**Kick-off: plate-loaded lat pulldown machine**

Commercial gyms are asking us for a seated lat pulldown that runs on the weight plates they already own. Their members want to train each side on its own weight as well as both together. We plan for 300 machines a year.

**Plates.** Olympic, bore 50.4 to 51 mm, diameter up to 450 mm. Each side must carry 125 kg and have room for a 200 mm stack. The machine must also store 200 kg of spare plates.

**Users.** Up to 140 kg. Seat height adjusts by at least 80 mm without tools. The user must be held down during a heavy pull.

**Pull.** At least 600 mm of hand travel, with a wide and a close hold. Without plates, each side must return to its start by itself and need no more than 15 N to set it moving.

**Life.** 250,000 full-load pulls a side, with no load-carrying part that has to be replaced on a schedule.

**Space.** With plates on and through its whole movement: 2.3 m long, 1.8 m wide, under a 2.7 m ceiling.

**Delivery.** At most 155 kg without plates. It goes through a 0.9 m door in parts, and two fitters put it together with hand tools.

**Stability.** Many clubs won't let us drill the floor. Free-standing, it should not tip at 10 degrees, however the plates are placed. Where drilling is allowed, clubs use M12 floor anchors.

**Environment.** Indoors, with sweat and daily wiping with cleaners.

We are a mid-sized maker of steel equipment. We machine, cut, form, weld and finish metal and have a wood and upholstery room. Outside we can call on foundries, forges, extruders, rubber and plastics moulders, platers, and the usual dealers in stock and standard parts.

**Design reasoning**

**What a full pull does**

I design a little above the memo: 1400 N of plates (143 kg) on each side, a user of 1560 N (159 kg), and 60 kg on each storage horn.

The first choice is how the hand lifts the plates. A cable with a plate carriage is compact: 600 mm of rise plus a 450 mm plate needs only 1.05 m of height. But the cable would run over pulleys at 1.2 kN for 250,000 pulls. It is a load-carrying part that wears and must be replaced on a schedule, which the memo rules out. So each side gets a rigid lever above the user, with handle in front and plates behind.

At the lever, the axle sits about 1.6 m above the floor. The plates hang 788 mm behind it. The wide grip is 626 mm from it and the narrow grip 714 mm. A working swing of 65 degrees moves the hands 710 and 810 mm. The full load takes 1400 × 788 / 626 = 1.76 kN at the wide grip and 1.55 kN at the narrow one. The memo's 125 kg takes 1.54 kN at the wide grip. At 1.6 kN a hand, a 100 kg user is lifted by 2 × 1600 − 980 = 2.2 kN, so thigh rollers must hold that.

**Tilted axles**

With level axles the hands would come straight down and the plates would sit on level horns. I tilt each axle 10 degrees, falling toward the middle. The wide grips then open from 486 mm apart at rest to about 720 mm at the end of the pull, and the horns point slightly upward, which keeps the plates on.

Both bearings could sit on one post just inboard of the lever, about 70 mm apart. The near one would then carry 5.4 kN, and any slack would be multiplied at the grip. With a post on each side of the lever the bearings stand about 390 mm apart, and the worse one carries 2.4 kN. I buy two-bolt flange units with 25 mm bore. Their spherical inserts take up welding error, which matters over that distance.

The lever is 63.5 × 38.1 × 3 tube in S355, on edge. 1400 N × 788 mm is 1100 N·m at the axle. With the axle hole taken out, that is about 130 MPa against a yield of 355. A bent plate brace joins the lever to the axle 182 mm further inboard and carries the twist from the offset plates and handle.

The handle is one bent 28.6 mm rod. The middle of the narrow grip lies 182 mm inboard of the boss and 166 mm off its axis. At 1.6 kN the rod sees 127 MPa in bending, and about 160 with the twist. The rod has clearance in its boss, so the welds carry the load. I weld it all round at both ends of a 53 mm boss, with a bevel in the mouth for the inner weld.

A load horn is a 48.3 mm tube on a stem through the lever. Full plates make 1400 N × 137 mm = 192 N·m there. The horn's 24 mm flange radius turns that into about 8 kN on one M12 screw, which clamps the flange against a welded socket. The same horn serves four times for storage on the rear legs.

At rest the lever lies on a solid rubber block. At 80 degrees, beyond the working swing, it meets a padded arm on the top beam.

**A frame that goes through a door**

A single welded frame would be 0.95 m wide over its rails and would not pass the door. I split it into two flat side frames, a floor frame carrying the seat frame, a rear crossmember and a top beam carrying the bearing posts. They join with M12 bolts, and the seat frame sits on the floor frame with M10. Every through bolt gets a spacer welded into its tube, so that tightening does not crush the walls.

A straight front leg under the axle would stand beside the user's elbows. I bend it backward instead, which gives about 200 mm more room at the knee of the leg.

The main tubes are 38.1 square, 50.8 × 38.1 and 63.5 × 38.1, all 3 mm thick. There are about 21 m of them. A 4 mm wall would add some 25 kg and take the machine to about 164 kg, over the limit.

The rails reach far back because the horn, when level, stands 1022 + 788 = 1810 mm from the front. The rear feet are centred at 1864, so the weight stays ahead of them.

To the sides, the plates hang out past the rails. On feet 120 mm wide, centred under the rails, the machine would tip at 4 degrees with one load horn and that side's storage full and every plate at the end of its horn. The memo asks for 10. So each foot plate is 244 mm wide and reaches out to 641 mm from the middle, with an upright rib welded to it and to the rail. At the point of tipping a rear foot carries some 2.9 kN on its edge, 165 mm from the rail. Plate and rib see about 80 MPa at the rail and at most 96, some 100 mm further out, where the rib is lower.

**Seat and rollers**

Both slide in square guides on moulded acetal liners, locked by a sprung 10 mm pin in holes 20 mm apart. The roller pin carries 2.2 kN in shear, 28 MPa. The spring, with seven active coils of 0.9 mm wire, gives 11 N at rest and 21 N with the pin pulled. A stop screw in a slot keeps each slider in its guide.

**Making it at 300 a year**

Stock tube, sawn and drilled in jigs, suits this volume. Legs, top rails and arch share one bend radius of 127 mm, so one set of bending tools does them all. Plates are laser-cut, with holes about as wide as the plate is thick, or wider. Axles, pins and horn stems are turned. Spacers and bosses are parted off from tube with a weld chamfer. Weldments are MIG-welded in jigs and powder-coated afterwards, with bores, journals and threads masked. Sliders and horns are chromed, because liners and plates would rub paint off. Liners and roller discs are injection-moulded, and the bumpers, cushions and rollers are moulded too. The pad boards are routed plywood. Bearings, tube plugs, T-nuts, weld nuts and fasteners are bought.

**Putting it up**

The seat frame is bolted to the floor frame. The side frames go on from left and right, then the crossmember, then the top beam. Each lever is lowered between its posts with the bearings already on its axle; the housings are bolted and the set screws locked. Horns, liners, sliders, rollers, pull pins and pads follow.

**Check against the memo**

New buffers, lower handles and higher rollers, all called for below, are still missing from the model that follows. It can't be released without them.

- 125 kg a side, 140 kg user, 200 kg stored: designed for 143, 159 and 240 kg. The stresses I have worked out stay under the yield. To be tested.
- Plate room: met, 225 mm clear of the buffer ring.
- Seat adjustment: met, 100 mm.
- Holding the user down: missed at the start of a heavy pull, which most users must begin standing. Rollers and pin are designed for 2.2 kN, but lower handles can ask 2 × 1770 − 980 = 2.6 kN of them. To be tested.
- Hand travel: met, 710 mm at the worse grip, and still 620 mm with that grip lowered to 547 mm from the axle. Both holds are there.
- Empty start and return: I estimate 10 N with the handles as they are. Every 100 mm of added rod puts 0.5 kg in front and takes away some 4 N, so the tail must be weighted to match. To be tested.
- 250,000 pulls: I estimate 300,000 for the handle welds as they are, and lower handles will load them more. Weld life falls with the cube of the stress, so 6% more already brings it down to 250,000, and the welds must be strengthened. The life of the welds on lever, axle, brace and frame has yet to be worked out. The bearings need no scheduled replacement: 2.4 kN on a rating of 14 kN gives (14 / 2.4)³, about 200 million turns. To be tested.
- Length: met. Plates reach 1810 + 225 = 2035 mm, 2.04 m with the front plugs.
- Width: met, 1.56 m over full horns at rest.
- Ceiling: met, 2.45 m to the top of the plates at the stop.
- Mass: 139 kg as drawn. That leaves 16 kg for the buffers, and the lower handles with their tail weights; whether it is enough must be added up once they are drawn.
- Door: met. The largest part is a side frame, 1.9 × 1.37 × 0.28 m. Assembly by two fitters with hand tools: to be tested.
- Stability: met, I estimate that it tips at 12 degrees. The worst placing is 143 kg on one load horn and 120 kg on that side's storage, all at the ends of the horns. These plates then centre 42 and 61 mm outside the edge of the feet, and (139 × 641 − 143 × 42 − 120 × 61) / (139 × 806 + 143 × 1229 + 120 × 536) = 0.215, the tangent of 12 degrees. On a 10 degree slope that side's axle lies level, so a raised lever brings its plates no further out. Where drilling is allowed, the 13 mm holes in the feet take M12 anchors.
- Sweat and cleaners: to be tested on the coatings.

There are other weak spots, and all of them stay open. A full pull lifts the plates 0.83 m, about 1.2 kJ, while block and frame take only some 120 J, so a loaded lever let go from low down would bend the frame. In place of the block each lever needs a hydraulic buffer that takes the whole drop from the padded arm, 0.99 m and 1.4 kJ, and lasts 250,000 pulls; its stroke and force have to be worked out and drop-tested, and the empty lever must still return to its start. The grips rest about 1.88 m above the floor, too high for most seated users, who take them standing and then sit. With 125 kg on, one lever alone takes 1.54 kN at the wide grip, and a 140 kg user weighs only 1.37 kN. The handles must hang low enough to be reached from under the rollers; how low has to be worked out, along with the extra load on their welds. Hung straight down, the wide grip can come as near as 547 mm to the axle, where 125 kg takes 1.77 kN, so rod and rollers must be sized again too. Under the raised rollers there is 235 mm for the thighs at the lowest seat but only 135 mm at the highest, too little for many users. Raised, the roller bar already stands only some 6 mm below its sleeve, so the sleeve must be mounted higher for the rollers to rise further; by how much has to be worked out before release.

design.py (build123d, millimetres) builds the pieces and their assembly, and ends with product, the parts list, where each made piece names the folder of its shop programs. Its other words: bodies: what moves as one, the first standing still; joins: how the copies of a body hold; joints: a tree, each at 0 in the pose drawn; after: joints that move first; holds_by: the pair that keeps a setting, or hand, or load; stops: copies that meet at the end of a range; springs: their two ends; order: each copy with the way it comes from, and how far; show: about six seconds of the product at work; seat: steadied by a rider; carries: the load of its use; yearly: how many are made in a year; spec: the ratings, loads, sizes and flows of such a product. Part 1 of 2:

FILE: design.py
"""Plate-loaded front lat pulldown with two independent levers. The user sits at y = 0 and faces -x."""
from math import asin, cos, radians, sin, tan

from build123d import *


SIDES = (-1, 1)  # left, right
X, Y, Z = Vector(1, 0, 0), Vector(0, 1, 0), Vector(0, 0, 1)

# Stock; a tube section is (depth, width, wall, corner radius)
WIDE, MID, DEEP, CORNER = 38.1, 50.8, 63.5, 4
WALL = 3
SQUARE, MIDDLE, RECT = [(depth, WIDE, WALL, CORNER) for depth in (WIDE, MID, DEEP)]
BEND_R = 127  # centre-line radius of all tube bends
TRIM, RAIL_TRIM = 7.5, 14  # left on a leg and on the top rail for their mitres
THICK, PLATE, PLATE_R = 9.53, 6.35, 5
M8_HOLE, M10_HOLE, M12_HOLE = 9, 11, 13
PLUG_HEAD, PLUG_SKIRT, PLUG_TIGHT = 3, 12, 0.09  # a plug's ribs are drawn as a plain skirt
STRETCH = 1  # rubber and foam sleeves are this much smaller than what they are pushed onto
CHAMFER = 1
SPACER_D, SPACER_WALL, SPACER_HOLE = 22.225, 4, 22.5  # a spacer for every through bolt keeps it from crushing its tube
WELD_CHAMFER = 2  # on spacers and bushes, which are welded into both walls of their tube; the weld fills it and is ground flush

# Side frames
FRAME_Y, RAIL_LENGTH = 457, 1897
FOOT, FOOT_R, FOOT_X, FOOT_OUT = (76, 244), 12, (72, 1864), 62  # the middle of a foot lies outward of its rail
# Free-standing, it tips at 12 degrees with one load horn and that side's storage full, and all plates at the ends of their horns
FOOT_RIB = (160, 55, 12)  # length, height at the rail and height at the tip
SOLE, ANCHOR_X, ANCHOR_PITCH = 3, -22, 208  # rubber sole, and holes for M12 floor anchors, clear of the rib
RAIL_Z = SOLE + PLATE + DEEP / 2
DECK = RAIL_Z + DEEP / 2
LEAN, TAIL_SLOPE, HEAD_SLOPE = 20, 30, 13  # legs from upright; top rail behind and before its knee
FRONT_FOOT, FRONT_RISE = Vector(975, 0, DECK), 708
REAR_FOOT, REAR_RISE = Vector(1617, 0, DECK), 796
RAIL_KNEE, RAIL_TAIL = Vector(1298, 0, 1271), 387
REST_AT, REST_OUT, REST_PAD = 324, 3, (89, 44)  # along the top rail, and outward from its middle
REST_PITCH, BUMPER_FLOOR, BUMPER_POCKET = 40, 18, 18  # two sunk screws hold each rubber block
STORAGE_AT = (243, 742)  # along the rear leg
CROSS_AT, CROSS_PITCH, CROSS_PLATE = 515, 130, 178
BAY = FRAME_Y - WIDE / 2 - THICK  # half the length of a cross tube

# Floor frame
ARCH_X, POST_X = 131, 483
FLOOR_X, FLOOR_PITCH, FLOOR_PLATE = (ARCH_X + POST_X) / 2, 254, 420

# Top beam; "out" is measured along an axle from the middle of the machine, "up" along the posts from the axle
PIVOT, TILT = Vector(1022, 0, 1533), 10
BEAM_Z, BEAM_PLATE, BEAM_PITCH = 1389, 184, 130
INNER_OUT, OUTER_OUT, POST_UP, POST_DOWN = 83, 543, 76, 275
GUARD, GUARD_OUT, GUARD_DOWN, GUARD_KNEE, GUARD_HEAD, GUARD_BEND, GUARD_R = 12.7, 300, 208, 5, 45, 40, 32
STOP_BAR, STOP_PAD, STOP_RUBBER = 31.75, (42, 31), 10  # a padded arm in front of the beam stops each lever

# UCFL205 flange bearing; its holes take bolts up to M14, and M12 leaves 2 of float for lining up the levers
BORE, BEARING_PITCH, FLANGE, HOUSING_D, HOUSING_H, EAR_R, EAR_HOLE = 25, 99, 13, 68, 27, 15.5, 16
RING_D, RING_LENGTH, BEARING_H, SET_SCREW_AT = 34, 34, 35.8, 31

# Levers
PITCH = 32  # at rest
WORKING_STROKE, STROKE = 65, 80  # a user's pull, 710 to 810 at the grips, and the swing to the stop
LEVER_OUT, LEVER_FRONT, LEVER_TAIL, HANDLE_AT, HORN_AT = 408, 666, 869, 561, 788
BRACE, BRACE_OUT, BRACE_FRONT, BRACE_BACK, BRACE_BEND, BRACE_R = 9.53, 226, 34, 196, 71, 12.7
AXLE_D, AXLE_HOLE, JOURNAL, JOURNAL_D = 31.75, 32, 32, BORE - 0.02  # journals for the 205 inserts
END_FLOAT = 3  # the lower shoulder bears on its insert; the upper one leaves room for welding error
AXLE_FROM = INNER_OUT + WIDE / 2 + BEARING_H - JOURNAL
AXLE_LENGTH = INNER_OUT + OUTER_OUT - 2 * AXLE_FROM
BUSH_D, BUSH_HOLE = 38.1, 38.5  # the handle's boss and the horn's socket are welded into both walls of the lever
BOSS_WALL, BOSS_LENGTH = 4.6, 53
BOSS_BEVEL = 3  # in the mouth of the boss, for the handle's weld
HANDLE_D, HANDLE_CHAMFER, HANDLE_THREAD = 28.575, 4, 18  # one stock size from root to tip
HANDLE_LEGS, HANDLE_TURNS, HANDLE_R, HANDLE_DROP = (80, 160, 135), (57, 25), 45, 26
GRIP_D, GRIP_LENGTH = 32, 120  # a shoulder-wide and a narrow hold on each handle
GRIP_CAP_D, GRIP_CAP, GRIP_CAP_R = 38, 6, 3  # keeps grip and hand on the bar

# Horns for Olympic plates (bore 50.4)
HORN_D, HORN_WALL, HORN_LENGTH, HORN_CAP = 48.3, 3.2, 250, 8
STEM_D, STEM_HOLE, STEM_FLANGE, SPIGOT, STEM_THREAD = 25, 25.4, 6, 15, 23
STEM_LENGTH = WIDE - 1  # short of the narrowest tube, so that its screw always draws the flange tight
SPIGOT_D = HORN_D - 2 * HORN_WALL - 0.2
BUFFER_D, BUFFER_LENGTH, BUFFER_R = 66, 25, 4

# Seat frame
BASE_Z, BASE_PLATE, BASE_PITCH = RAIL_Z + MID / 2 + PLATE, (50, 160), 118
ARCH_Z, TIE_Z, SEAT_TIE_Z, LINK_Z = 1040, 200, 255, 756
GUIDE, SLIDER = (44.45, 44.45, 2.5, 5), (34.925, 34.925, WALL, CORNER)  # precision tube, EN 10305-5
GUIDE_HALF, GUIDE_BORE = GUIDE[0] / 2, GUIDE[0] - 2 * GUIDE[2]
PIN_DOWN = 20  # from the top of a guide
SOCKET, SOCKET_LENGTH, SOCKET_STOP = Vector(756, 0, 96), 213, 100
SLEEVE, SLEEVE_LENGTH, SLEEVE_STOP = Vector(413, 0, 700), 110, 55
SOCKET_PIN, SLEEVE_PIN = SOCKET_LENGTH - PIN_DOWN, SLEEVE_LENGTH - PIN_DOWN
WINDOW = 15  # the seat's bright slider is seen through the back of its socket
# Two half liners sit in each end of a guide and leave the slider 1 of play; the tube's seam lies in the gap between them
LINER_WALL, LINER_LENGTH, LINER_LIP, LINER_GAP, LINER_R, LINER_HOLE, LINER_DRAFT = 1.75, 50, 2, 14, 3, 12, 1
STUD_D, STUD_HOLE, STUD_AT = 8.08, 8, 42  # a liner's stud is pressed into the guide's wall, and the slider keeps it there
STEP, SEAT_STEPS, ROLLER_STEPS, INDEX_HOLE = 20, range(-4, 2), range(-2, 3), 11  # 135 to 235 for the thighs under the raised rollers
SLOT_WIDTH, OVERRUN = 11, 1.5  # a slider rests on its M10 stop screw at the lowest hole, and passes the highest a little
WELD_NUT, WELD_NUT_HOLE = (17, 8, 1), 12.5  # DIN 929 M10: across flats, height, pilot
SEAT_Z, SEAT_SLIDER = 401, 304
ROLLER_Z, ROLLER_SLIDER, BAR_AT = 641, 301, 27

BARREL_D, BARREL_BORE, BARREL_LENGTH, BARREL_THREAD = 19.05, 10.2, 50, 18
BARREL_SPIGOT, BARREL_HOLE = (13.8, 2), 14  # the spigot locates the barrel for welding, in a hole drilled beforehand
GLAND_D, GLAND_THREAD, GLAND_HEAD, GLAND_BORE, GLAND_RELIEF = 18, 15, 4, 6.2, (9.4, 3)
PIN_TIP, PIN_D, PIN_NOSE, PIN_WAIST_D, PIN_STEM_D, PULL = 12, 10, 25, 7.4, 6, 7
PIN_THREAD, PIN_RELIEF, PIN_CHAMFER = 10, (3.7, 1.6), 0.8
SPRING_D, SPRING_WIRE, SPRING_FREE = 9.6, 0.9, 28
BARREL_END = GUIDE_HALF + BARREL_LENGTH
SPRING_FROM, SPRING_TO, KNOB_AT = PIN_TIP + PIN_NOSE, BARREL_END - GLAND_THREAD, BARREL_END + GLAND_HEAD
PIN_WAIST_END, PIN_STEM_END = SPRING_TO - PULL - PIN_TIP, KNOB_AT - PIN_TIP
KNOB_D, KNOB_LENGTH, KNOB_NECK, KNOB_R, INSERT_D, INSERT_LENGTH = 32, 23, (16, 6), 7, 6, 10

# Pads
PAD, PAD_R, PAD_CORNER, PAD_DRAFT = 62, 14, 20, 2
BOARD, COVER = 18, 1  # plywood, foam and cover
HEM, REBATE, STAPLES = 16, 1.5, 20  # the cover is turned under into a rebate of the board, glued and stapled
STAPLE_CROWN, STAPLE_LEG, STAPLE_WIRE = 12.8, 10, (0.5, 0.9)
CHEST, CHEST_Z = (174, 340), 745
CHEST_SCREWS = [(x, y) for x in (-45, 45) for y in (60, 250)]
SEAT_OUTLINE = [(-226, 60), (-144, 60), (-61, 112), (146, 135)]
SEAT_PLATE, SEAT_PLATE_R = [(-170, 35), (-45, 85), (110, 85)], 15  # set back from the rim of the pad
SEAT_SCREWS = [(x, y) for x in (-30, 85) for y in (-65, 65)]
T_NUT_D, T_NUT_LENGTH, T_NUT_FLANGE = 10, 11, (22, 1.5)  # the prongs that are driven into the board are left off
ROLLER_D, ROLLER_FROM, ROLLER_LENGTH, ROLLER_R = 108, 27, 211, (20, 4)
BAR_D, BAR_HOLE, BAR_END_D, BAR_THREAD, COLLAR_D, COLLAR = 22.225, 22.5, 12, 22, 50, 3.04
DISC_D, DISC_H, DISC_FLAT, DISC_RIM, DISC_WALL = 100, 13, 12, 2.5, 2.6
BAR_HALF = ROLLER_FROM + ROLLER_LENGTH + DISC_H


def way(angle):
    """A direction in the side view: upright, turned toward the rear by angle."""
    return Vector(sin(radians(angle)), 0, cos(radians(angle)))


def at(origin, z=Z, x=X):
    return Plane(origin=origin, x_dir=x, z_dir=z).location


def meet(point, along, on, normal):
    """Where a line meets a plane."""
    return point + along * ((on - point).dot(normal) / along.dot(normal))


def side(s):
    return Pos(0, s * FRAME_Y, 0)


def tilted(s):
    """The posts' frame: y along the axle, z along the posts."""
    return Pos(PIVOT) * Rot(s * TILT, 0, 0)


def arm(s):
    """The lever's frame: y along the axle, x toward the tail."""
    return tilted(s) * Rot(0, PITCH, 0)


# Centre lines of the bent tubes, each from its own origin
FRONT_KNEE = way(LEAN) * (FRONT_RISE / cos(radians(LEAN)))
REAR_KNEE = way(-LEAN) * (REAR_RISE / cos(radians(LEAN)))
FRONT_TOP = meet(FRONT_KNEE, way(-LEAN), Z * (BEAM_Z - WIDE / 2 - THICK - DECK), Z)
REAR_TOP = meet(REAR_KNEE, way(TAIL_SLOPE), RAIL_KNEE - REAR_FOOT - way(TAIL_SLOPE) * WIDE / 2, way(TAIL_SLOPE))
RAIL_HEAD = -X * (RAIL_KNEE - meet(RAIL_KNEE, way(90 + HEAD_SLOPE), FRONT_FOOT + FRONT_KNEE + way(90 - LEAN) * WIDE / 2, way(90 - LEAN))).length
RAIL_MITRE = way(90 - LEAN - HEAD_SLOPE)
FRONT_PATH = [way(LEAN) * -TRIM, FRONT_KNEE, FRONT_TOP + way(-LEAN) * TRIM]
REAR_PATH = [way(-LEAN) * -TRIM, REAR_KNEE, REAR_TOP]
RAIL_PATH = [RAIL_HEAD - X * RAIL_TRIM, Vector(), way(90 + TAIL_SLOPE - HEAD_SLOPE) * RAIL_TAIL]
ARCH_PATH = [Vector(), Z * (ARCH_Z - BASE_Z), Vector(POST_X - ARCH_X - WIDE / 2, 0, ARCH_Z - BASE_Z)]
GUARD_PATH = [Z * -GUARD_DOWN, Z * GUARD_KNEE, Z * GUARD_KNEE + way(-GUARD_BEND) * GUARD_HEAD]
BRACE_REACH = LEVER_OUT - WIDE / 2 - BRACE_OUT - BRACE / 2 * cos(radians(BRACE_BEND))
BRACE_PATH = [Z * -BRACE_FRONT, Z * BRACE_BACK, meet(Z * BRACE_BACK, way(BRACE_BEND), X * BRACE_REACH, X)]
HANDLE_PATH = [Vector()]
for length, turn in zip(HANDLE_LEGS, (0, *HANDLE_TURNS)):
    HANDLE_PATH.append(HANDLE_PATH[-1] + way(turn) * length)
HANDLE_TIP = at(HANDLE_PATH[-1], way(HANDLE_TURNS[-1]), Y)

# Lengths that follow from where the tubes meet
BEAM_HALF = (OUTER_OUT - WIDE / 2) / cos(radians(TILT)) + (PIVOT.Z - BEAM_Z) * tan(radians(TILT))
INNER_DOWN = (PIVOT.Z - BEAM_Z - WIDE / 2) / cos(radians(TILT)) + INNER_OUT * tan(radians(TILT))
STOP_DOWN = (PIVOT.Z - BEAM_Z) / cos(radians(TILT)) + LEVER_OUT * tan(radians(TILT))
STOP_MITRE = 90 + PITCH - STROKE
STOP_LENGTH = STOP_DOWN * tan(radians(STOP_MITRE)) - (DEEP / 2 + STOP_RUBBER) / cos(radians(STOP_MITRE)) - DEEP / 2
STOP_FACE = at(Z * STOP_LENGTH, way(STOP_MITRE), way(90 + STOP_MITRE))
SPAN = POST_X - ARCH_X - WIDE
POST_LENGTH = ARCH_Z + WIDE / 2 - BASE_Z
SEAT_TIE_LENGTH = SOCKET.X - GUIDE_HALF - POST_X - WIDE / 2
LINK_LENGTH = POST_X - WIDE / 2 - SLEEVE.X - GUIDE_HALF
SEAT_FOOT, ROLLER_FOOT = SEAT_Z - SEAT_SLIDER, ROLLER_Z - BAR_AT


def rest(s):
    """The foot of a rest plate on the top rail, with y outward."""
    return side(s) * at(RAIL_KNEE + way(90 + TAIL_SLOPE) * REST_AT + way(TAIL_SLOPE) * WIDE / 2 + Y * s * REST_OUT, way(TAIL_SLOPE), way(90 + TAIL_SLOPE) * s)


# A bumper's top slopes across like the lever's underside, which meets its rear end first
UNDERSIDE = Plane((rest(1) * Pos(0, 0, PLATE)).inverse() * arm(1) * Pos(0, 0, -DEEP / 2))
BUMPER_TOP = Plane(Z * meet(X * (REST_PAD[0] / 2 - PLATE_R), Z, UNDERSIDE.origin, UNDERSIDE.z_dir).Z, z_dir=(0, UNDERSIDE.z_dir.Y, UNDERSIDE.z_dir.Z))
REST_SCREWS = [(s * REST_PITCH / 2, 0) for s in SIDES]


# Stock shapes
def section_of(section):
    depth, width, wall, corner = section
    with BuildSketch() as sketch:
        RectangleRounded(depth, width, corner)
        RectangleRounded(depth - 2 * wall, width - 2 * wall, corner - wall, mode=Mode.SUBTRACT)
    return sketch.sketch


def tube(section, length, start=(0, 0), end=(0, 0)):
    """Box tube along z from 0; each end is cut at (mitre, bevel)."""
    with BuildPart() as part:
        with BuildSketch(Plane.XY.offset(-DEEP)):
            add(section_of(section))
        extrude(amount=length + 2 * DEEP)
        for z, (mitre, bevel), keep in ((0, start, Keep.TOP), (length, end, Keep.BOTTOM)):
            split(bisect_by=Plane((0, 0, z), z_dir=(-tan(radians(mitre)), -tan(radians(bevel)), 1)), keep=keep)
    return part.part


def pipe(d, bore, length):
    with BuildPart() as part:
        with BuildSketch():
            Circle(d / 2)
            Circle(bore / 2, mode=Mode.SUBTRACT)
        extrude(amount=length)
    return part.part


def bush(d, wall, length):
    with BuildPart() as part:
        add(pipe(d, d - 2 * wall, length))
        chamfer(part.edges().filter_by(GeomType.CIRCLE).sort_by(SortBy.RADIUS)[-2:], WELD_CHAMFER)
    return part.part


def shaft(start, *steps):
    """Round steps along z from start; each is (diameter, where it ends)."""
    with BuildPart() as part:
        for d, end in steps:
            with BuildSketch(Plane.XY.offset(start)):
                Circle(d / 2)
            extrude(amount=end - start)
            start = end
    return part.part


def bent(section, path, radius=BEND_R):
    with BuildPart() as part:
        with BuildLine() as line:
            FilletPolyline(*path, radius=radius)
        heading = (path[1] - path[0]).normalized()
        with BuildSketch(Plane(path[0], x_dir=Y.cross(heading), z_dir=heading)):
            add(section)
        sweep(path=line.wire())
    return part.part


def plate(size, thickness, radius=PLATE_R, holes=(), d=0):
    with BuildPart() as part:
        with BuildSketch():
            RectangleRounded(*size, radius)
            if holes:
                with Locations(*holes):
                    Circle(d / 2, mode=Mode.SUBTRACT)
        extrude(amount=thickness)
    return part.part


def across(*heights, face=Y * WIDE / 2):
    """Places for holes in one face of a tube that stands along z."""
    return [at(face + Z * z, face, Z) for z in heights]


def pair(pitch, middle=0):
    return [middle + s * pitch / 2 for s in SIDES]


# Side frames
def make_floor_rail():
    with BuildPart() as part:
        add(tube(RECT, RAIL_LENGTH))
        with Locations(*across(*pair(FLOOR_PITCH, FLOOR_X))):
            Hole(SPACER_HOLE / 2)
    return part.part


def make_foot_plate(thickness=PLATE):
    return plate(FOOT, thickness, FOOT_R, [(ANCHOR_X, y) for y in pair(ANCHOR_PITCH)], M12_HOLE)


def make_sole():
    return make_foot_plate(SOLE)


def make_foot_rib():
    # Stands on the foot plate, with its high end against the rail
    length, root, tip = FOOT_RIB
    with BuildPart() as part:
        with BuildSketch(Plane.XY.offset(-PLATE / 2)):
            Polygon((0, 0), (length, 0), (length, tip), (0, root), align=None)
        extrude(amount=PLATE)
    return part.part


def make_front_leg():
    with BuildPart() as part:
        add(bent(section_of(SQUARE), FRONT_PATH))
        split(bisect_by=Plane.XY)
        split(bisect_by=Plane.XY.offset(FRONT_TOP.Z), keep=Keep.BOTTOM)
    return part.part


def make_rear_leg():
    with BuildPart() as part:
        add(bent(section_of(SQUARE), REAR_PATH))
        split(bisect_by=Plane.XY)
        with Locations(Rot(0, -LEAN, 0)):
            with Locations(*across(*STORAGE_AT)):
                Hole(STEM_HOLE / 2)
            with Locations(*across(*pair(CROSS_PITCH, CROSS_AT))):
                Hole(SPACER_HOLE / 2)
    return part.part


def make_top_rail():
    with BuildPart() as part:
        add(bent(section_of(SQUARE), RAIL_PATH))
        split(bisect_by=Plane(RAIL_HEAD, z_dir=RAIL_MITRE))
    return part.part


def make_beam_plate():
    return plate((DEEP, BEAM_PLATE), THICK, holes=[(0, y) for y in pair(BEAM_PITCH)], d=M12_HOLE)


def make_rest_plate(hole=8):
    return plate(REST_PAD, PLATE, holes=REST_SCREWS, d=hole)


def bumper_block():
    with BuildPart() as part:
        add(plate(REST_PAD, 2 * BUMPER_TOP.origin.Z))
        split(bisect_by=BUMPER_TOP, keep=Keep.BOTTOM)
    return part.part


def make_bumper():
    with BuildPart() as part:
        add(bumper_block())
        with Locations(*REST_SCREWS):
            add(shaft(0, (M8_HOLE, BUMPER_FLOOR), (BUMPER_POCKET, 2 * BUMPER_TOP.origin.Z)), mode=Mode.SUBTRACT)
    return part.part


# Crossmember and floor frame
def make_crossmember():
    return tube(MIDDLE, 2 * BAY)


def make_crossmember_plate():
    return plate((CROSS_PLATE, WIDE), THICK, holes=[(x, 0) for x in pair(CROSS_PITCH)], d=M12_HOLE)


def make_floor_tube():
    with BuildPart() as part:
        add(tube(MIDDLE, 2 * BAY))
        with Locations(*across(*pair(BASE_PITCH, BAY), face=X * MID / 2)):
            Hole(SPACER_HOLE / 2)
    return part.part


def make_spine():
    return tube(MIDDLE, SPAN)


def make_floor_plate():
    return plate((FLOOR_PLATE, DEEP), THICK, holes=[(x, 0) for x in pair(FLOOR_PITCH)], d=M12_HOLE)


def make_spacer():
    return bush(SPACER_D, SPACER_WALL, WIDE)


def make_floor_spacer():
    return bush(SPACER_D, SPACER_WALL, MID)


# Top beam
def make_top_beam():
    with BuildPart() as part:
        add(tube(RECT, 2 * BEAM_HALF, (0, TILT), (0, -TILT)))
        with Locations(*across(*[z for y in pair(2 * FRAME_Y, BEAM_HALF) for z in pair(BEAM_PITCH, y)])):
            Hole(SPACER_HOLE / 2)
    return part.part


def bearing_post(down, bevel):
    with BuildPart() as part:
        add(tube(RECT, down + POST_UP, (0, bevel)))
        with Locations(*across(*pair(BEARING_PITCH, down))):
            Hole(SPACER_HOLE / 2)
    return part.part


def make_outer_post():
    return bearing_post(POST_DOWN, 0)


def make_inner_post():
    return bearing_post(INNER_DOWN, -TILT)


def make_axle_guard():
    return bent(Rectangle(GUARD, WIDE), GUARD_PATH, GUARD_R)

def make_stop_arm():
    # Its end is parallel to the lever's underside at the end of the swing
    with BuildPart() as part:
        with BuildSketch():
            Rectangle(STOP_BAR, STOP_BAR)
        extrude(amount=STOP_LENGTH + STOP_BAR)
        split(bisect_by=Plane(STOP_FACE), keep=Keep.BOTTOM)
    return part.part


def make_stop_pad():
    return plate(STOP_PAD, STOP_RUBBER)


# Levers
def make_lever():
    with BuildPart() as part:
        add(tube(RECT, LEVER_FRONT + LEVER_TAIL))
        with Locations(*across(LEVER_FRONT)):
            Hole(AXLE_HOLE / 2)
        with Locations(*across(LEVER_FRONT - HANDLE_AT, LEVER_FRONT + HORN_AT)):
            Hole(BUSH_HOLE / 2)
    return part.part


def make_handle_boss():
    # The handle is welded all round at both ends: full and ground flush at the outer face, and at the mouth
    # into the bevel, under a 4 mm fillet whose toe is ground smooth. Both grooves are drawn open
    with BuildPart() as part:
        add(pipe(BUSH_D, BUSH_D - 2 * BOSS_WALL, BOSS_LENGTH))
        chamfer(part.faces().sort_by(Axis.Z)[0].outer_wire().edges(), WELD_CHAMFER)
        chamfer(part.faces().sort_by(Axis.Z)[-1].inner_wires()[0].edges(), BOSS_BEVEL)
    return part.part


def make_horn_socket():
    # The horn's screw clamps it between flange and washer, so that the flange carries the bending
    return bush(BUSH_D, (BUSH_D - STEM_HOLE) / 2, WIDE)


def make_brace():
    # Its square-cut end leaves a groove against the lever, which the weld fills
    with BuildSketch() as bar:
        Rectangle(BRACE, DEEP)
    with BuildPart() as part:
        add(bent(bar.sketch, BRACE_PATH, BRACE_R + BRACE / 2))
        with Locations(*across(0, face=X * BRACE / 2)):
            Hole(AXLE_HOLE / 2)
    return part.part


def make_axle():
    with BuildPart() as part:
        add(shaft(0, (JOURNAL_D, JOURNAL), (AXLE_D, AXLE_LENGTH - JOURNAL - END_FLOAT), (JOURNAL_D, AXLE_LENGTH)))
        chamfer([part.edges().sort_by(Axis.Z)[i] for i in (0, -1)], CHAMFER)
    return part.part

def make_handle():
    with BuildSketch() as rod:
        Circle(HANDLE_D / 2)
    with BuildPart() as part:
        add(bent(rod.sketch, HANDLE_PATH, HANDLE_R))
        chamfer([edge for face in part.faces().filter_by(GeomType.PLANE) for edge in face.edges()], HANDLE_CHAMFER)
        with Locations(HANDLE_TIP):
            Hole(8 / 2, HANDLE_THREAD)
            Hole(6.8 / 2, HANDLE_THREAD + 4)
    return part.part


def make_grip():
    return pipe(GRIP_D, HANDLE_D - STRETCH, GRIP_LENGTH)


def make_grip_cap():
    with BuildPart() as part:
        add(pipe(GRIP_CAP_D, M8_HOLE, GRIP_CAP))
        fillet(part.faces().sort_by(Axis.Z)[-1].outer_wire().edges(), GRIP_CAP_R)
    return part.part


# Horns
def make_horn_stem():
    # The stem passes through a rear leg or a lever's socket; an M12 screw draws the flange against it
    with BuildPart() as part:
        add(shaft(-STEM_LENGTH, (STEM_D, 0), (HORN_D, STEM_FLANGE), (SPIGOT_D, STEM_FLANGE + SPIGOT)))
        chamfer([part.edges().sort_by(Axis.Z)[i] for i in (0, -1)], CHAMFER)
        with Locations(at(Z * -STEM_LENGTH, -Z)):
            Hole(12 / 2, STEM_THREAD)
            Hole(10.2 / 2, STEM_THREAD + 6)
    return part.part


def make_horn_tube():
    # Butt-welded to the stem's flange over its spigot, and ground flush before plating
    return pipe(HORN_D, HORN_D - 2 * HORN_WALL, HORN_LENGTH - STEM_FLANGE)


def make_buffer_ring():
    with BuildPart() as part:
        add(pipe(BUFFER_D, HORN_D - STRETCH, BUFFER_LENGTH))
        fillet(part.edges().filter_by(GeomType.CIRCLE).sort_by(SortBy.RADIUS)[-2:], BUFFER_R)
    return part.part


# Seat frame
def make_base_plate():
    return plate(BASE_PLATE, PLATE, holes=[(0, y) for y in pair(BASE_PITCH)], d=M10_HOLE)


def make_arch():
    return bent(section_of(SQUARE), ARCH_PATH)


def make_chest_post():
    return tube(SQUARE, POST_LENGTH)


def make_lower_tie():
    return tube(SQUARE, SPAN)


def make_seat_tie():
    return tube(RECT, SEAT_TIE_LENGTH)


def make_sleeve_link():
    return tube(MIDDLE, LINK_LENGTH)


def guide(length, holes):
    """With holes for barrel and liners in its sides; other holes at (height, -1 front or 1 rear, diameter)."""
    with BuildPart() as part:
        add(tube(GUIDE, length))
        with Locations(*across(length - PIN_DOWN, face=Y * GUIDE_HALF)):
            Hole(BARREL_HOLE / 2, GUIDE_HALF)
        with Locations(*across(STUD_AT, length - STUD_AT, face=Y * GUIDE_HALF)):
            Hole(STUD_HOLE / 2)
        for z, s, d in holes:
            with Locations(*across(z, face=X * s * GUIDE_HALF)):
                Hole(d / 2, GUIDE_HALF)
    return part.part


def make_seat_socket():
    return guide(SOCKET_LENGTH, [(SOCKET_STOP, -1, WELD_NUT_HOLE), (SOCKET_PIN, 1, WINDOW)])


def make_roller_sleeve():
    return guide(SLEEVE_LENGTH, [(SLEEVE_STOP, -1, WELD_NUT_HOLE)])


def channel(half, radius, start, end):
    """The +y half of a square, along z, with draft from the gap between two liners."""
    with BuildPart() as part:
        with BuildSketch(Plane((0, LINER_GAP / 2, (start + end) / 2), X, Y)):
            Rectangle(2 * half, end - start)
        extrude(amount=half - LINER_GAP / 2, taper=LINER_DRAFT)
        fillet(part.faces().sort_by(Axis.Y)[-1].edges().filter_by(Axis.Z), radius)
    return part.part


def liner_room():
    return channel(GUIDE_BORE / 2 - LINER_WALL, LINER_R - LINER_WALL, -LINER_LIP, LINER_LENGTH)


def make_liner():
    # Its lip lies on the end of the guide at z = 0, and its back on the +y wall
    with BuildPart() as part:
        add(channel(GUIDE_BORE / 2, LINER_R, -LINER_LIP, LINER_LENGTH))
        add(channel(GUIDE_HALF, GUIDE[3], -LINER_LIP, 0))
        add(liner_room(), mode=Mode.SUBTRACT)
        with Locations(*across(STUD_AT, face=Y * GUIDE_BORE / 2)):
            add(pipe(STUD_D, STUD_D - 2 * LINER_WALL, GUIDE[2]))
        with Locations(*across(PIN_DOWN, face=Y * GUIDE_HALF)):
            Hole(LINER_HOLE / 2)
    return part.part


def travel_of(steps):
    return [STEP * steps[0], STEP * steps[-1] + OVERRUN]


def slot_ends(stop, steps):
    """The centres of a slider's stop slot, whose ends meet the M10 stop screw."""
    down, up = travel_of(steps)
    return stop - up + (SLOT_WIDTH - 10) / 2, stop - down - (SLOT_WIDTH - 10) / 2


SEAT_SLOT = slot_ends(SOCKET.Z + SOCKET_STOP - SEAT_FOOT, SEAT_STEPS)
ROLLER_SLOT = slot_ends(SLEEVE.Z + SLEEVE_STOP - ROLLER_FOOT, ROLLER_STEPS)


def slider(length, pin, steps, slot):
    half, (low, high) = SLIDER[0] / 2, slot
    with BuildPart() as part:
        add(tube(SLIDER, length))
        with Locations(*across(*[pin - STEP * k for k in steps], face=Y * half)):
            Hole(INDEX_HOLE / 2, half)
        with BuildSketch(Plane(across((low + high) / 2, face=X * -half)[0])):
            SlotCenterToCenter(high - low, SLOT_WIDTH)
        extrude(amount=-half, mode=Mode.SUBTRACT)
    return part.part


def make_seat_slider():
    return slider(SEAT_SLIDER, SOCKET.Z + SOCKET_PIN - SEAT_FOOT, SEAT_STEPS, SEAT_SLOT)


def make_roller_slider():
    with BuildPart() as part:
        add(slider(ROLLER_SLIDER, SLEEVE.Z + SLEEVE_PIN - ROLLER_FOOT, ROLLER_STEPS, ROLLER_SLOT))
        with Locations(*across(BAR_AT)):
            Hole(BAR_HOLE / 2)
    return part.part


# Pull pins
def make_pin_barrel():
    with BuildPart() as part:
        add(shaft(-BARREL_SPIGOT[1], (BARREL_SPIGOT[0], 0), (BARREL_D, BARREL_LENGTH)))
        Hole(BARREL_BORE / 2)
        with Locations((0, 0, BARREL_LENGTH)):
            Hole(12 / 2, BARREL_THREAD)
    return part.part


def make_pin_gland():
    with BuildPart() as part:
        add(shaft(-GLAND_THREAD, (12, -GLAND_RELIEF[1]), (GLAND_RELIEF[0], 0), (GLAND_D, GLAND_HEAD)))
        chamfer(part.edges().sort_by(Axis.Z)[0], CHAMFER)
        Hole(GLAND_BORE / 2)
    return part.part


def make_plunger():
    # The spring pushes on the nose; the waist meets the gland at the end of the pull; the knob's insert screws onto the M5 end
    with BuildPart() as part:
        add(shaft(0, (PIN_D, PIN_NOSE), (PIN_WAIST_D, PIN_WAIST_END), (PIN_STEM_D, PIN_STEM_END),
                  (PIN_RELIEF[0], PIN_STEM_END + PIN_RELIEF[1]), (5, PIN_STEM_END + PIN_THREAD)))
        chamfer([part.edges().sort_by(Axis.Z)[i] for i in (0, -1)], PIN_CHAMFER)
    return part.part


def make_pin_spring():
    return pipe(SPRING_D, SPRING_D - 2 * SPRING_WIRE, SPRING_TO - SPRING_FROM)


def make_knob():
    with BuildPart() as part:
        add(shaft(0, KNOB_NECK, (KNOB_D, KNOB_LENGTH)))
        fillet(part.edges().filter_by(GeomType.CIRCLE).sort_by(SortBy.RADIUS)[-2:], KNOB_R)
        with Locations(at(Vector(), -Z)):
            Hole(INSERT_D / 2, INSERT_LENGTH + 2)
    return part.part


# Pads: z = 0 is the face of the steel plate
def chest_outline(inset):
    half, shoulder = CHEST[0] / 2 - inset, CHEST[1] - CHEST[0] / 2
    with BuildSketch() as sketch:
        with BuildLine():
            Polyline((-half, shoulder), (-half, inset), (half, inset), (half, shoulder))
            RadiusArc((-half, shoulder), (half, shoulder), half)
        make_face()
        fillet(sketch.vertices().group_by(Axis.Y)[0], PAD_CORNER - inset)
    return sketch.sketch


def both_sides(points, radius):
    with BuildSketch() as sketch:
        Polygon(*[(x, -y) for x, y in points], *points[::-1], align=None)
        fillet(sketch.vertices(), radius)
    return sketch.sketch


def seat_outline(inset):
    with BuildSketch() as sketch:
        add(both_sides(SEAT_OUTLINE, PAD_CORNER))
        if inset:
            offset(amount=-inset)
    return sketch.sketch


def panel(outline, thickness, holes, d):
    with BuildPart() as part:
        with BuildSketch():
            add(outline)
            with Locations(*holes):
                Circle(d / 2, mode=Mode.SUBTRACT)
        extrude(amount=thickness)
    return part.part


def pad_board(outline, screws):
    with BuildPart() as part:
        with BuildSketch():
            add(outline(HEM + 0.5))
        extrude(amount=REBATE)
        with BuildSketch(Plane.XY.offset(REBATE)):
            add(outline(COVER))
        extrude(amount=BOARD - REBATE)
        with Locations(*screws):
            Hole(T_NUT_D / 2)
    return part.part


def cushion(outline, inset):
    with BuildPart() as part:
        with BuildSketch(Plane.XY.offset(BOARD)):
            add(outline(inset))
        extrude(amount=PAD - BOARD - inset, taper=PAD_DRAFT)
        fillet(part.faces().sort_by(Axis.Z)[-1].edges(), PAD_R - inset)
    return part.part


def pad_shape(outline, inset, foot):
    with BuildPart() as part:
        add(cushion(outline, inset))
        extrude(part.faces().sort_by(Axis.Z)[0], amount=BOARD - foot)
    return part.part


def pad_cover(outline):
    # The pleats at the corners of the hem are left off
    with BuildPart() as part:
        add(pad_shape(outline, 0, REBATE - COVER))
        add(pad_shape(outline, COVER, REBATE), mode=Mode.SUBTRACT)
        with BuildSketch():
            add(outline(HEM))
        extrude(amount=REBATE, mode=Mode.SUBTRACT)
    return part.part


def staple_places(outline):
    line = outline(HEM / 2 + COVER).wire()
    return [at(line @ (k / STAPLES) + Z * (REBATE - COVER), -Z, line % (k / STAPLES)) for k in range(STAPLES)]


def make_chest_plate():
    return panel(chest_outline(0), PLATE, CHEST_SCREWS, M8_HOLE)


def make_chest_board():
    return pad_board(chest_outline, CHEST_SCREWS)


def make_chest_cushion():
    return cushion(chest_outline, COVER)


def make_chest_cover():
    return pad_cover(chest_outline)


def make_seat_plate():
    return panel(both_sides(SEAT_PLATE, SEAT_PLATE_R), THICK, SEAT_SCREWS, M8_HOLE)


def make_seat_board():
    return pad_board(seat_outline, SEAT_SCREWS)


def make_seat_cushion():
    return cushion(seat_outline, COVER)


def make_seat_cover():
    return pad_cover(seat_outline)


# Thigh rollers
def make_roller_bar():
    with BuildPart() as part:
        add(shaft(-BAR_HALF, (BAR_END_D, DISC_WALL - BAR_HALF), (BAR_D, BAR_HALF - DISC_WALL), (BAR_END_D, BAR_HALF)))
        with Locations(*[at(Z * s * BAR_HALF, Z * s) for s in SIDES]):
            Hole(8 / 2, BAR_THREAD)
            Hole(6.8 / 2, BAR_THREAD + 4)
    return part.part


def make_roller_collar():
    return pipe(COLLAR_D, BAR_HOLE, COLLAR)


def make_thigh_roller():
    with BuildPart() as part:
        add(pipe(ROLLER_D, BAR_D - STRETCH, ROLLER_LENGTH))
        for end, radius in zip((0, -1), ROLLER_R):
            fillet(part.faces().sort_by(Axis.Z)[end].outer_wire().edges(), radius)
    return part.part


def disc_dome(inset):
    rim, top = DISC_D / 2 - inset, DISC_H - inset
    with BuildPart() as part:
        with BuildSketch(Plane.XZ):
            with BuildLine():
                Polyline((rim, DISC_RIM - inset * 0.8), (rim, 0), (0, 0), (0, top), (DISC_FLAT, top))
                TangentArc((DISC_FLAT, top), (rim, DISC_RIM - inset * 0.8), tangent=(1, 0))
            make_face()
        revolve(axis=Axis.Z)
    return part.part


def make_roller_disc():
    with BuildPart() as part:
        add(disc_dome(0))
        add(disc_dome(DISC_WALL), mode=Mode.SUBTRACT)
        Hole(BAR_END_D / 2 + 0.2)
    return part.part


# Bought parts
HEXAGON = {10: (16, 6.4, 8.4, 11.4), 12: (18, 7.5, 10.8, 14.4)}  # across flats, bolt head, nut's hexagon, whole nut
WASHER = {8: (16, 8.4, 1.6), 10: (20, 10.5, 2), 12: (24, 13, 2.5)}  # ISO 7089
CAP_WASHER = (35, 13, 5)  # DIN 6340
BUTTON = {8: (14, 4.4, 5), 10: (17.5, 5.5, 6)}  # ISO 7380: head, its height, key


def make_bolt(d, length):
    with BuildPart() as part:
        with BuildSketch():
            RegularPolygon(HEXAGON[d][0] / 2, 6, major_radius=False)
        extrude(amount=HEXAGON[d][1])
        with BuildSketch():
            Circle(d / 2)
        extrude(amount=-length)
    return part.part


def make_lock_nut(d):
    flats, _, hexagon, height = HEXAGON[d]
    with BuildPart() as part:
        with BuildSketch():
            RegularPolygon(flats / 2, 6, major_radius=False)
        extrude(amount=hexagon)
        with BuildSketch():
            Circle(flats / 2 - 0.5)
        extrude(amount=height)
        Hole(d / 2)
    return part.part


def make_weld_nut():
    flats, height, pilot = WELD_NUT
    with BuildPart() as part:
        with BuildSketch():
            RegularPolygon(flats / 2, 6, major_radius=False)
        extrude(amount=height)
        with BuildSketch():
            Circle(WELD_NUT_HOLE / 2 - 0.05)
        extrude(amount=-pilot)
        Hole(10 / 2)
    return part.part


def make_staple():
    thick, wide = STAPLE_WIRE
    with BuildPart() as part:
        with BuildSketch():
            Rectangle(STAPLE_CROWN, wide)
        extrude(amount=thick)
        with BuildSketch():
            with GridLocations(STAPLE_CROWN - thick, 0, 2, 1):
                Rectangle(thick, wide)
        extrude(amount=thick - STAPLE_LEG)
    return part.part


def make_button_screw(d, length):
    head, height, key = BUTTON[d]
    with BuildPart() as part:
        with BuildSketch():
            Circle(head / 2)
        extrude(amount=height)
        fillet(part.edges().sort_by(Axis.Z)[-1], height * 0.85)
        with BuildSketch(Plane.XY.offset(height)):
            RegularPolygon(key / 2, 6, major_radius=False)
        extrude(amount=-key / 2, mode=Mode.SUBTRACT)
        with BuildSketch():
            Circle(d / 2)
        extrude(amount=-length)
    return part.part


def make_set_screw():
    with BuildPart() as part:
        with BuildSketch():
            Circle(3)
        extrude(amount=-6)
        with BuildSketch():
            RegularPolygon(1.5, 6, major_radius=False)
        extrude(amount=-2.3, mode=Mode.SUBTRACT)
    return part.part


def make_knob_insert():
    with BuildPart() as part:
        with BuildSketch():
            Circle(INSERT_D / 2)
        extrude(amount=-INSERT_LENGTH)
        Hole(5 / 2)
    return part.part


def make_t_nut():
    with BuildPart() as part:
        add(pipe(T_NUT_FLANGE[0], 8, T_NUT_FLANGE[1]))
        with Locations((0, 0, -T_NUT_LENGTH)):
            add(pipe(T_NUT_D, 8, T_NUT_LENGTH))
    return part.part


def make_plug(section):
    depth, width, wall, corner = section
    with BuildPart() as part:
        add(plate((depth, width), PLUG_HEAD, corner))
        fillet(part.faces().sort_by(Axis.Z)[-1].edges(), PLUG_HEAD / 2)
        with BuildSketch():
            add(section_of((depth - 2 * wall + PLUG_TIGHT, width - 2 * wall + PLUG_TIGHT, 2, 2.5)))
        extrude(amount=-PLUG_SKIRT)
    return part.part


def make_horn_cap():
    bore = HORN_D - 2 * HORN_WALL + PLUG_TIGHT
    with BuildPart() as part:
        with BuildSketch():
            Circle(HORN_D / 2)
        extrude(amount=HORN_CAP)
        fillet(part.edges().sort_by(Axis.Z)[-1], HORN_CAP - 2)
        with Locations((0, 0, -2 * PLUG_SKIRT)):
            add(pipe(bore, bore - 6, 2 * PLUG_SKIRT))
    return part.part


def teardrop(big, small, reach):
    """Two circles along x, joined by their tangents."""
    normal = Vector((big - small) / reach, cos(asin((big - small) / reach)))
    hub, tip = normal * big, X * reach + normal * small
    with BuildSketch() as sketch:
        with BuildLine():
            Line(hub, tip)
            mirror(about=Plane.XZ)
            ThreePointArc(hub, (-big, 0), (hub.X, -hub.Y))
            ThreePointArc(tip, (reach + small, 0), (tip.X, -tip.Y))
        make_face()
    return sketch.sketch


def make_bearing_housing():
    # Grease nipple, balls and spherical seat are left off
    with BuildPart() as part:
        with BuildSketch():
            with PolarLocations(0, 2):
                add(teardrop(HOUSING_D / 2, EAR_R, BEARING_PITCH / 2))
        extrude(amount=FLANGE)
        with BuildSketch():
            Circle(HOUSING_D / 2 - 3)
        extrude(amount=HOUSING_H)
        fillet(part.edges().sort_by(Axis.Z)[-1], 4)
        Hole(RING_D / 2 + 0.1)
        with Locations(*[(x, 0) for x in pair(BEARING_PITCH)]):
            Hole(EAR_HOLE / 2)
    return part.part


SET_SCREWS = [Rot(0, 0, angle) * at(Vector(BORE / 2 + 6, 0, SET_SCREW_AT), X, Z) for angle in (-60, 60)]


def make_bearing_insert():
    with BuildPart() as part:
        with Locations((0, 0, BEARING_H - RING_LENGTH)):
            add(pipe(RING_D, BORE, RING_LENGTH))
        with Locations(*SET_SCREWS):
            Hole(3, 8)
    return part.part

# Places; lists run from the left side to the right
FLIP = Rot(180, 0, 0)
FEET = [side(s) * Pos(x, s * FOOT_OUT, 0) for s in SIDES for x in FOOT_X]
FOOT_RIBS = [at((x, s * (FRAME_Y + WIDE / 2), SOLE + PLATE), X * s, Y * s) for s in SIDES for x in FOOT_X]
LEVERS = [arm(s) * at((-LEVER_FRONT, s * LEVER_OUT, 0), X, Z * s) for s in SIDES]
HANDLES = [arm(s) * at((-HANDLE_AT, s * (LEVER_OUT + WIDE / 2), 0), Y * -s, way(-90 - HANDLE_DROP)) for s in SIDES]
WIDE_GRIP = at(HANDLE_PATH[1], way(HANDLE_TURNS[0]), Y) * Pos(0, 0, HANDLE_R * tan(radians(HANDLE_TURNS[0] / 2)) + 1)
NARROW_GRIP = HANDLE_TIP * Pos(0, 0, -GRIP_LENGTH)
TIPS = [handle * HANDLE_TIP for handle in HANDLES]
BUMPERS = [rest(s) * Pos(0, 0, PLATE) for s in SIDES]
BUMPER_SCREWS = [place * Pos(*xy, BUMPER_FLOOR) for place in BUMPERS for xy in REST_SCREWS]
STOP_ARMS = [tilted(s) * at((-DEEP / 2, s * LEVER_OUT, -STOP_DOWN), -X, Z) for s in SIDES]
OUTER_POSTS = [tilted(s) * Pos(0, s * OUTER_OUT, -POST_DOWN) for s in SIDES]
INNER_POSTS = [tilted(s) * at((0, s * INNER_OUT, -INNER_DOWN), Z, X * s) for s in SIDES]
BEARINGS = [tilted(s) * at(Y * s * (out + face * WIDE / 2), Y * s * face, Z) for s in SIDES for out, face in ((INNER_OUT, 1), (OUTER_OUT, -1))]
RAILS = [side(s) * at(Z * RAIL_Z, X, Z) for s in SIDES]
TOP_RAILS = [side(s) * Pos(RAIL_KNEE) * Rot(0, HEAD_SLOPE, 0) for s in SIDES]


def on_rear_leg(s, along, out):
    return at(REAR_FOOT + way(-LEAN) * along + Y * s * out, Y * s, way(-LEAN))


HORNS = [arm(s) * at((HORN_AT, s * (LEVER_OUT + WIDE / 2), 0), Y * s) for s in SIDES]
HORNS += [on_rear_leg(s, along, FRAME_Y + WIDE / 2) for s in SIDES for along in STORAGE_AT]

PLUGS = [end for places, length in ((LEVERS, LEVER_FRONT + LEVER_TAIL), (RAILS, RAIL_LENGTH), (OUTER_POSTS, POST_DOWN + POST_UP))
         for place in places for end in (place * FLIP, place * Pos(0, 0, length))]
PLUGS += [place * Pos(0, 0, INNER_DOWN + POST_UP) for place in INNER_POSTS]
SEAT_PAD, CHEST_PAD = Pos(SOCKET.X, 0, SEAT_Z + THICK), at((POST_X + WIDE / 2 + PLATE, 0, CHEST_Z), X, Y)
PADS = [(SEAT_PAD, seat_outline, SEAT_SCREWS, THICK), (CHEST_PAD, chest_outline, CHEST_SCREWS, PLATE)]
T_NUTS = [pad * Pos(*xy, BOARD) for pad, _, screws, _ in PADS for xy in screws]
PAD_SCREWS = [pad * Pos(*xy, -steel) * FLIP for pad, _, screws, steel in PADS for xy in screws]
ROLLERS = [at((SLEEVE.X, s * ROLLER_FROM, ROLLER_Z), Y * s) for s in SIDES]
PINS = [at(SOCKET + Z * SOCKET_PIN, Y), at(SLEEVE + Z * SLEEVE_PIN, Y)]
LINERS = [at(foot + Z * z, inward, X * s * inward.Z) for foot, length in ((SOCKET, SOCKET_LENGTH), (SLEEVE, SLEEVE_LENGTH))
          for z, inward in ((0, Z), (length, -Z)) for s in SIDES]
SLIDER_PLUGS = [Pos(SLEEVE.X, 0, ROLLER_FOOT + ROLLER_SLIDER), Pos(SLEEVE.X, 0, ROLLER_FOOT) * FLIP, Pos(SOCKET.X, 0, SEAT_FOOT) * FLIP]
STOP_SCREWS = [at(place - X * GUIDE_HALF, -X, Y) for place in (SOCKET + Z * SOCKET_STOP, SLEEVE + Z * SLEEVE_STOP)]

# Bolts: the face under the head's washer, and the thickness clamped
POST_BOLTS = [(place * Pos(x, 0, -WIDE) * FLIP, WIDE + FLANGE) for place in BEARINGS for x in pair(BEARING_PITCH)]
FRAME_BOLTS = [(at((x, s * (FRAME_Y + WIDE / 2), RAIL_Z), Y * s), WIDE + THICK) for x in pair(FLOOR_PITCH, FLOOR_X) for s in SIDES]
FRAME_BOLTS += [(on_rear_leg(s, along, FRAME_Y + WIDE / 2), WIDE + THICK) for along in pair(CROSS_PITCH, CROSS_AT) for s in SIDES]
HORN_SCREWS = [(place * Pos(0, 0, -WIDE) * FLIP, 0) for place in HORNS]
BEAM_BOLTS = [(Pos(PIVOT.X, y, BEAM_Z + WIDE / 2), WIDE + THICK) for s in SIDES for y in pair(BEAM_PITCH, s * FRAME_Y)]
BASE_BOLTS = [(Pos(x, y, RAIL_Z - MID / 2) * FLIP, MID + PLATE) for x in (ARCH_X, POST_X) for y in pair(BASE_PITCH)]


def lifted(places, z):
    return [place * Pos(0, 0, z) for place in places]


def heads(bolts, z=0):
    return [place * Pos(0, 0, z) for place, _ in bolts]


def tails(bolts, z=0):
    return [place * FLIP * Pos(0, 0, grip + z) for place, grip in bolts]


def copies(piece, places):
    return [place * piece for place in places]


if __name__ == "__main__":
    assembly = Compound(children=[
        *copies(make_floor_rail(), RAILS),  # Floor rail
        *copies(make_foot_plate(), lifted(FEET, SOLE)),  # Foot plate
        *copies(make_foot_rib(), FOOT_RIBS),  # Foot rib
        *copies(make_sole(), FEET),  # Sole
        *copies(make_front_leg(), [side(s) * Pos(FRONT_FOOT) for s in SIDES]),  # Front leg
        *copies(make_rear_leg(), [side(s) * Pos(REAR_FOOT) for s in SIDES]),  # Rear leg
        *copies(make_top_rail(), TOP_RAILS),  # Top rail
        *copies(make_beam_plate(), [side(s) * Pos(PIVOT.X, 0, BEAM_Z - WIDE / 2 - THICK) for s in SIDES]),  # Beam plate
        *copies(make_rest_plate(), map(rest, SIDES)),  # Rest plate
        *copies(make_bumper(), BUMPERS),  # Bumper
        on_rear_leg(1, CROSS_AT, -BAY) * make_crossmember(),  # Crossmember-1
        *copies(make_crossmember_plate(), [on_rear_leg(s, CROSS_AT, BAY) for s in SIDES]),  # Crossmember plate
        *copies(make_floor_tube(), [at((x, -BAY, RAIL_Z), Y, Z) for x in (ARCH_X, POST_X)]),  # Floor tube
        at((ARCH_X + WIDE / 2, 0, RAIL_Z), X, Z) * make_spine(),  # Spine-1
        *copies(make_floor_plate(), [at((FLOOR_X, s * BAY, RAIL_Z), Y * s) for s in SIDES]),  # Floor plate
        at((PIVOT.X, -BEAM_HALF, BEAM_Z), Y, -X) * make_top_beam(),  # Top beam-1
        *copies(make_outer_post(), OUTER_POSTS),  # Outer post
        *copies(make_inner_post(), INNER_POSTS),  # Inner post
        *copies(make_axle_guard(), [tilted(s) * Pos((DEEP + GUARD) / 2, s * GUARD_OUT, 0) for s in SIDES]),  # Axle guard
        *copies(make_stop_arm(), STOP_ARMS),  # Stop arm
        *copies(make_stop_pad(), [place * STOP_FACE for place in STOP_ARMS]),  # Stop pad
        *copies(make_bearing_housing(), BEARINGS),  # Bearing housing
        *copies(make_bearing_insert(), BEARINGS),  # Bearing insert
        *copies(make_set_screw(), [bearing * screw for bearing in BEARINGS for screw in SET_SCREWS]),  # Set screw
        *copies(make_lever(), LEVERS),  # Lever
        *copies(make_brace(), [arm(s) * at(Y * s * BRACE_OUT, X, Y * s) for s in SIDES]),  # Brace
        *copies(make_axle(), [tilted(s) * at(Y * s * AXLE_FROM, Y * s) for s in SIDES]),  # Axle
        *copies(make_handle_boss(), HANDLES),  # Handle boss
        *copies(make_handle(), HANDLES),  # Handle
        *copies(make_grip(), [handle * grip for handle in HANDLES for grip in (WIDE_GRIP, NARROW_GRIP)]),  # Grip
        *copies(make_grip_cap(), TIPS),  # Grip cap
        *copies(make_button_screw(8, 20), lifted(TIPS, GRIP_CAP)),  # Grip screw
        *copies(make_horn_socket(), lifted(HORNS[:2], -WIDE)),  # Horn socket
        *copies(make_horn_stem(), HORNS),  # Horn stem
        *copies(make_horn_tube(), lifted(HORNS, STEM_FLANGE)),  # Horn tube
        *copies(make_buffer_ring(), HORNS),  # Buffer ring
        *copies(make_horn_cap(), lifted(HORNS, HORN_LENGTH)),  # Horn cap
        *copies(make_base_plate(), [Pos(x, 0, BASE_Z - PLATE) for x in (ARCH_X, POST_X)]),  # Base plate
        Pos(ARCH_X, 0, BASE_Z) * make_arch(),  # Arch-1
        Pos(POST_X, 0, BASE_Z) * make_chest_post(),  # Chest post-1
        at((ARCH_X + WIDE / 2, 0, TIE_Z), X, Z) * make_lower_tie(),  # Lower tie-1
        at((POST_X + WIDE / 2, 0, SEAT_TIE_Z), X, Z) * make_seat_tie(),  # Seat tie-1
        at((SLEEVE.X + GUIDE_HALF, 0, LINK_Z), X, Z) * make_sleeve_link(),  # Sleeve link-1
        Pos(SOCKET) * make_seat_socket(),  # Seat socket-1
        Pos(SLEEVE) * make_roller_sleeve(),  # Roller sleeve-1
        *copies(make_liner(), LINERS),  # Liner
        Pos(SOCKET.X, 0, SEAT_FOOT) * make_seat_slider(),  # Seat slider-1
        Pos(SLEEVE.X, 0, ROLLER_FOOT) * make_roller_slider(),  # Roller slider-1
        *copies(make_weld_nut(), STOP_SCREWS),  # Weld nut
        *copies(make_pin_barrel(), lifted(PINS, GUIDE_HALF)),  # Pin barrel
        *copies(make_pin_gland(), lifted(PINS, BARREL_END)),  # Pin gland
        *copies(make_plunger(), lifted(PINS, PIN_TIP)),  # Plunger
        *copies(make_pin_spring(), lifted(PINS, SPRING_FROM)),  # Pin spring
        *copies(make_knob(), lifted(PINS, KNOB_AT)),  # Knob
        *copies(make_knob_insert(), [place * FLIP for place in lifted(PINS, KNOB_AT)]),  # Knob insert
        SEAT_PAD * Pos(0, 0, -THICK) * make_seat_plate(),  # Seat plate-1
        SEAT_PAD * make_seat_board(),  # Seat board-1
        SEAT_PAD * make_seat_cushion(),  # Seat cushion-1
        SEAT_PAD * make_seat_cover(),  # Seat cover-1
        CHEST_PAD * Pos(0, 0, -PLATE) * make_chest_plate(),  # Chest plate-1
        CHEST_PAD * make_chest_board(),  # Chest board-1
        CHEST_PAD * make_chest_cushion(),  # Chest cushion-1
        CHEST_PAD * make_chest_cover(),  # Chest cover-1
        *copies(make_staple(), [pad * place for pad, outline, *_ in PADS for place in staple_places(outline)]),  # Staple
        *copies(make_t_nut(), T_NUTS),  # T-nut
        *copies(make_button_screw(8, 25), PAD_SCREWS),  # Pad screw
        at((SLEEVE.X, 0, ROLLER_Z), Y) * make_roller_bar(),  # Roller bar-1
        *copies(make_roller_collar(), lifted(ROLLERS, -COLLAR)),  # Roller collar
        *copies(make_thigh_roller(), ROLLERS),  # Thigh roller
        *copies(make_roller_disc(), lifted(ROLLERS, ROLLER_LENGTH)),  # Roller disc
        *copies(make_button_screw(8, 20), lifted(ROLLERS, ROLLER_LENGTH + DISC_H + WASHER[8][2])),  # Roller screw
        *copies(make_button_screw(8, 25), lifted(BUMPER_SCREWS, WASHER[8][2])),  # Bumper screw
        *copies(pipe(*WASHER[8]), lifted(ROLLERS, ROLLER_LENGTH + DISC_H) + BUMPER_SCREWS),  # M8 washer
        *copies(make_button_screw(10, 20), lifted(STOP_SCREWS, WELD_NUT[1])),  # Stop screw
        *copies(make_plug(RECT), PLUGS),  # Tube plug
        *copies(make_plug(SQUARE), [*[rail * at(RAIL_PATH[-1], RAIL_PATH[-1], Y) for rail in TOP_RAILS], Pos(POST_X, 0, BASE_Z + POST_LENGTH)]),  # Square plug
        *copies(make_plug(SLIDER), SLIDER_PLUGS),  # Slider plug
        *copies(make_spacer(), heads(POST_BOLTS + FRAME_BOLTS + BEAM_BOLTS, -WIDE)),  # Spacer
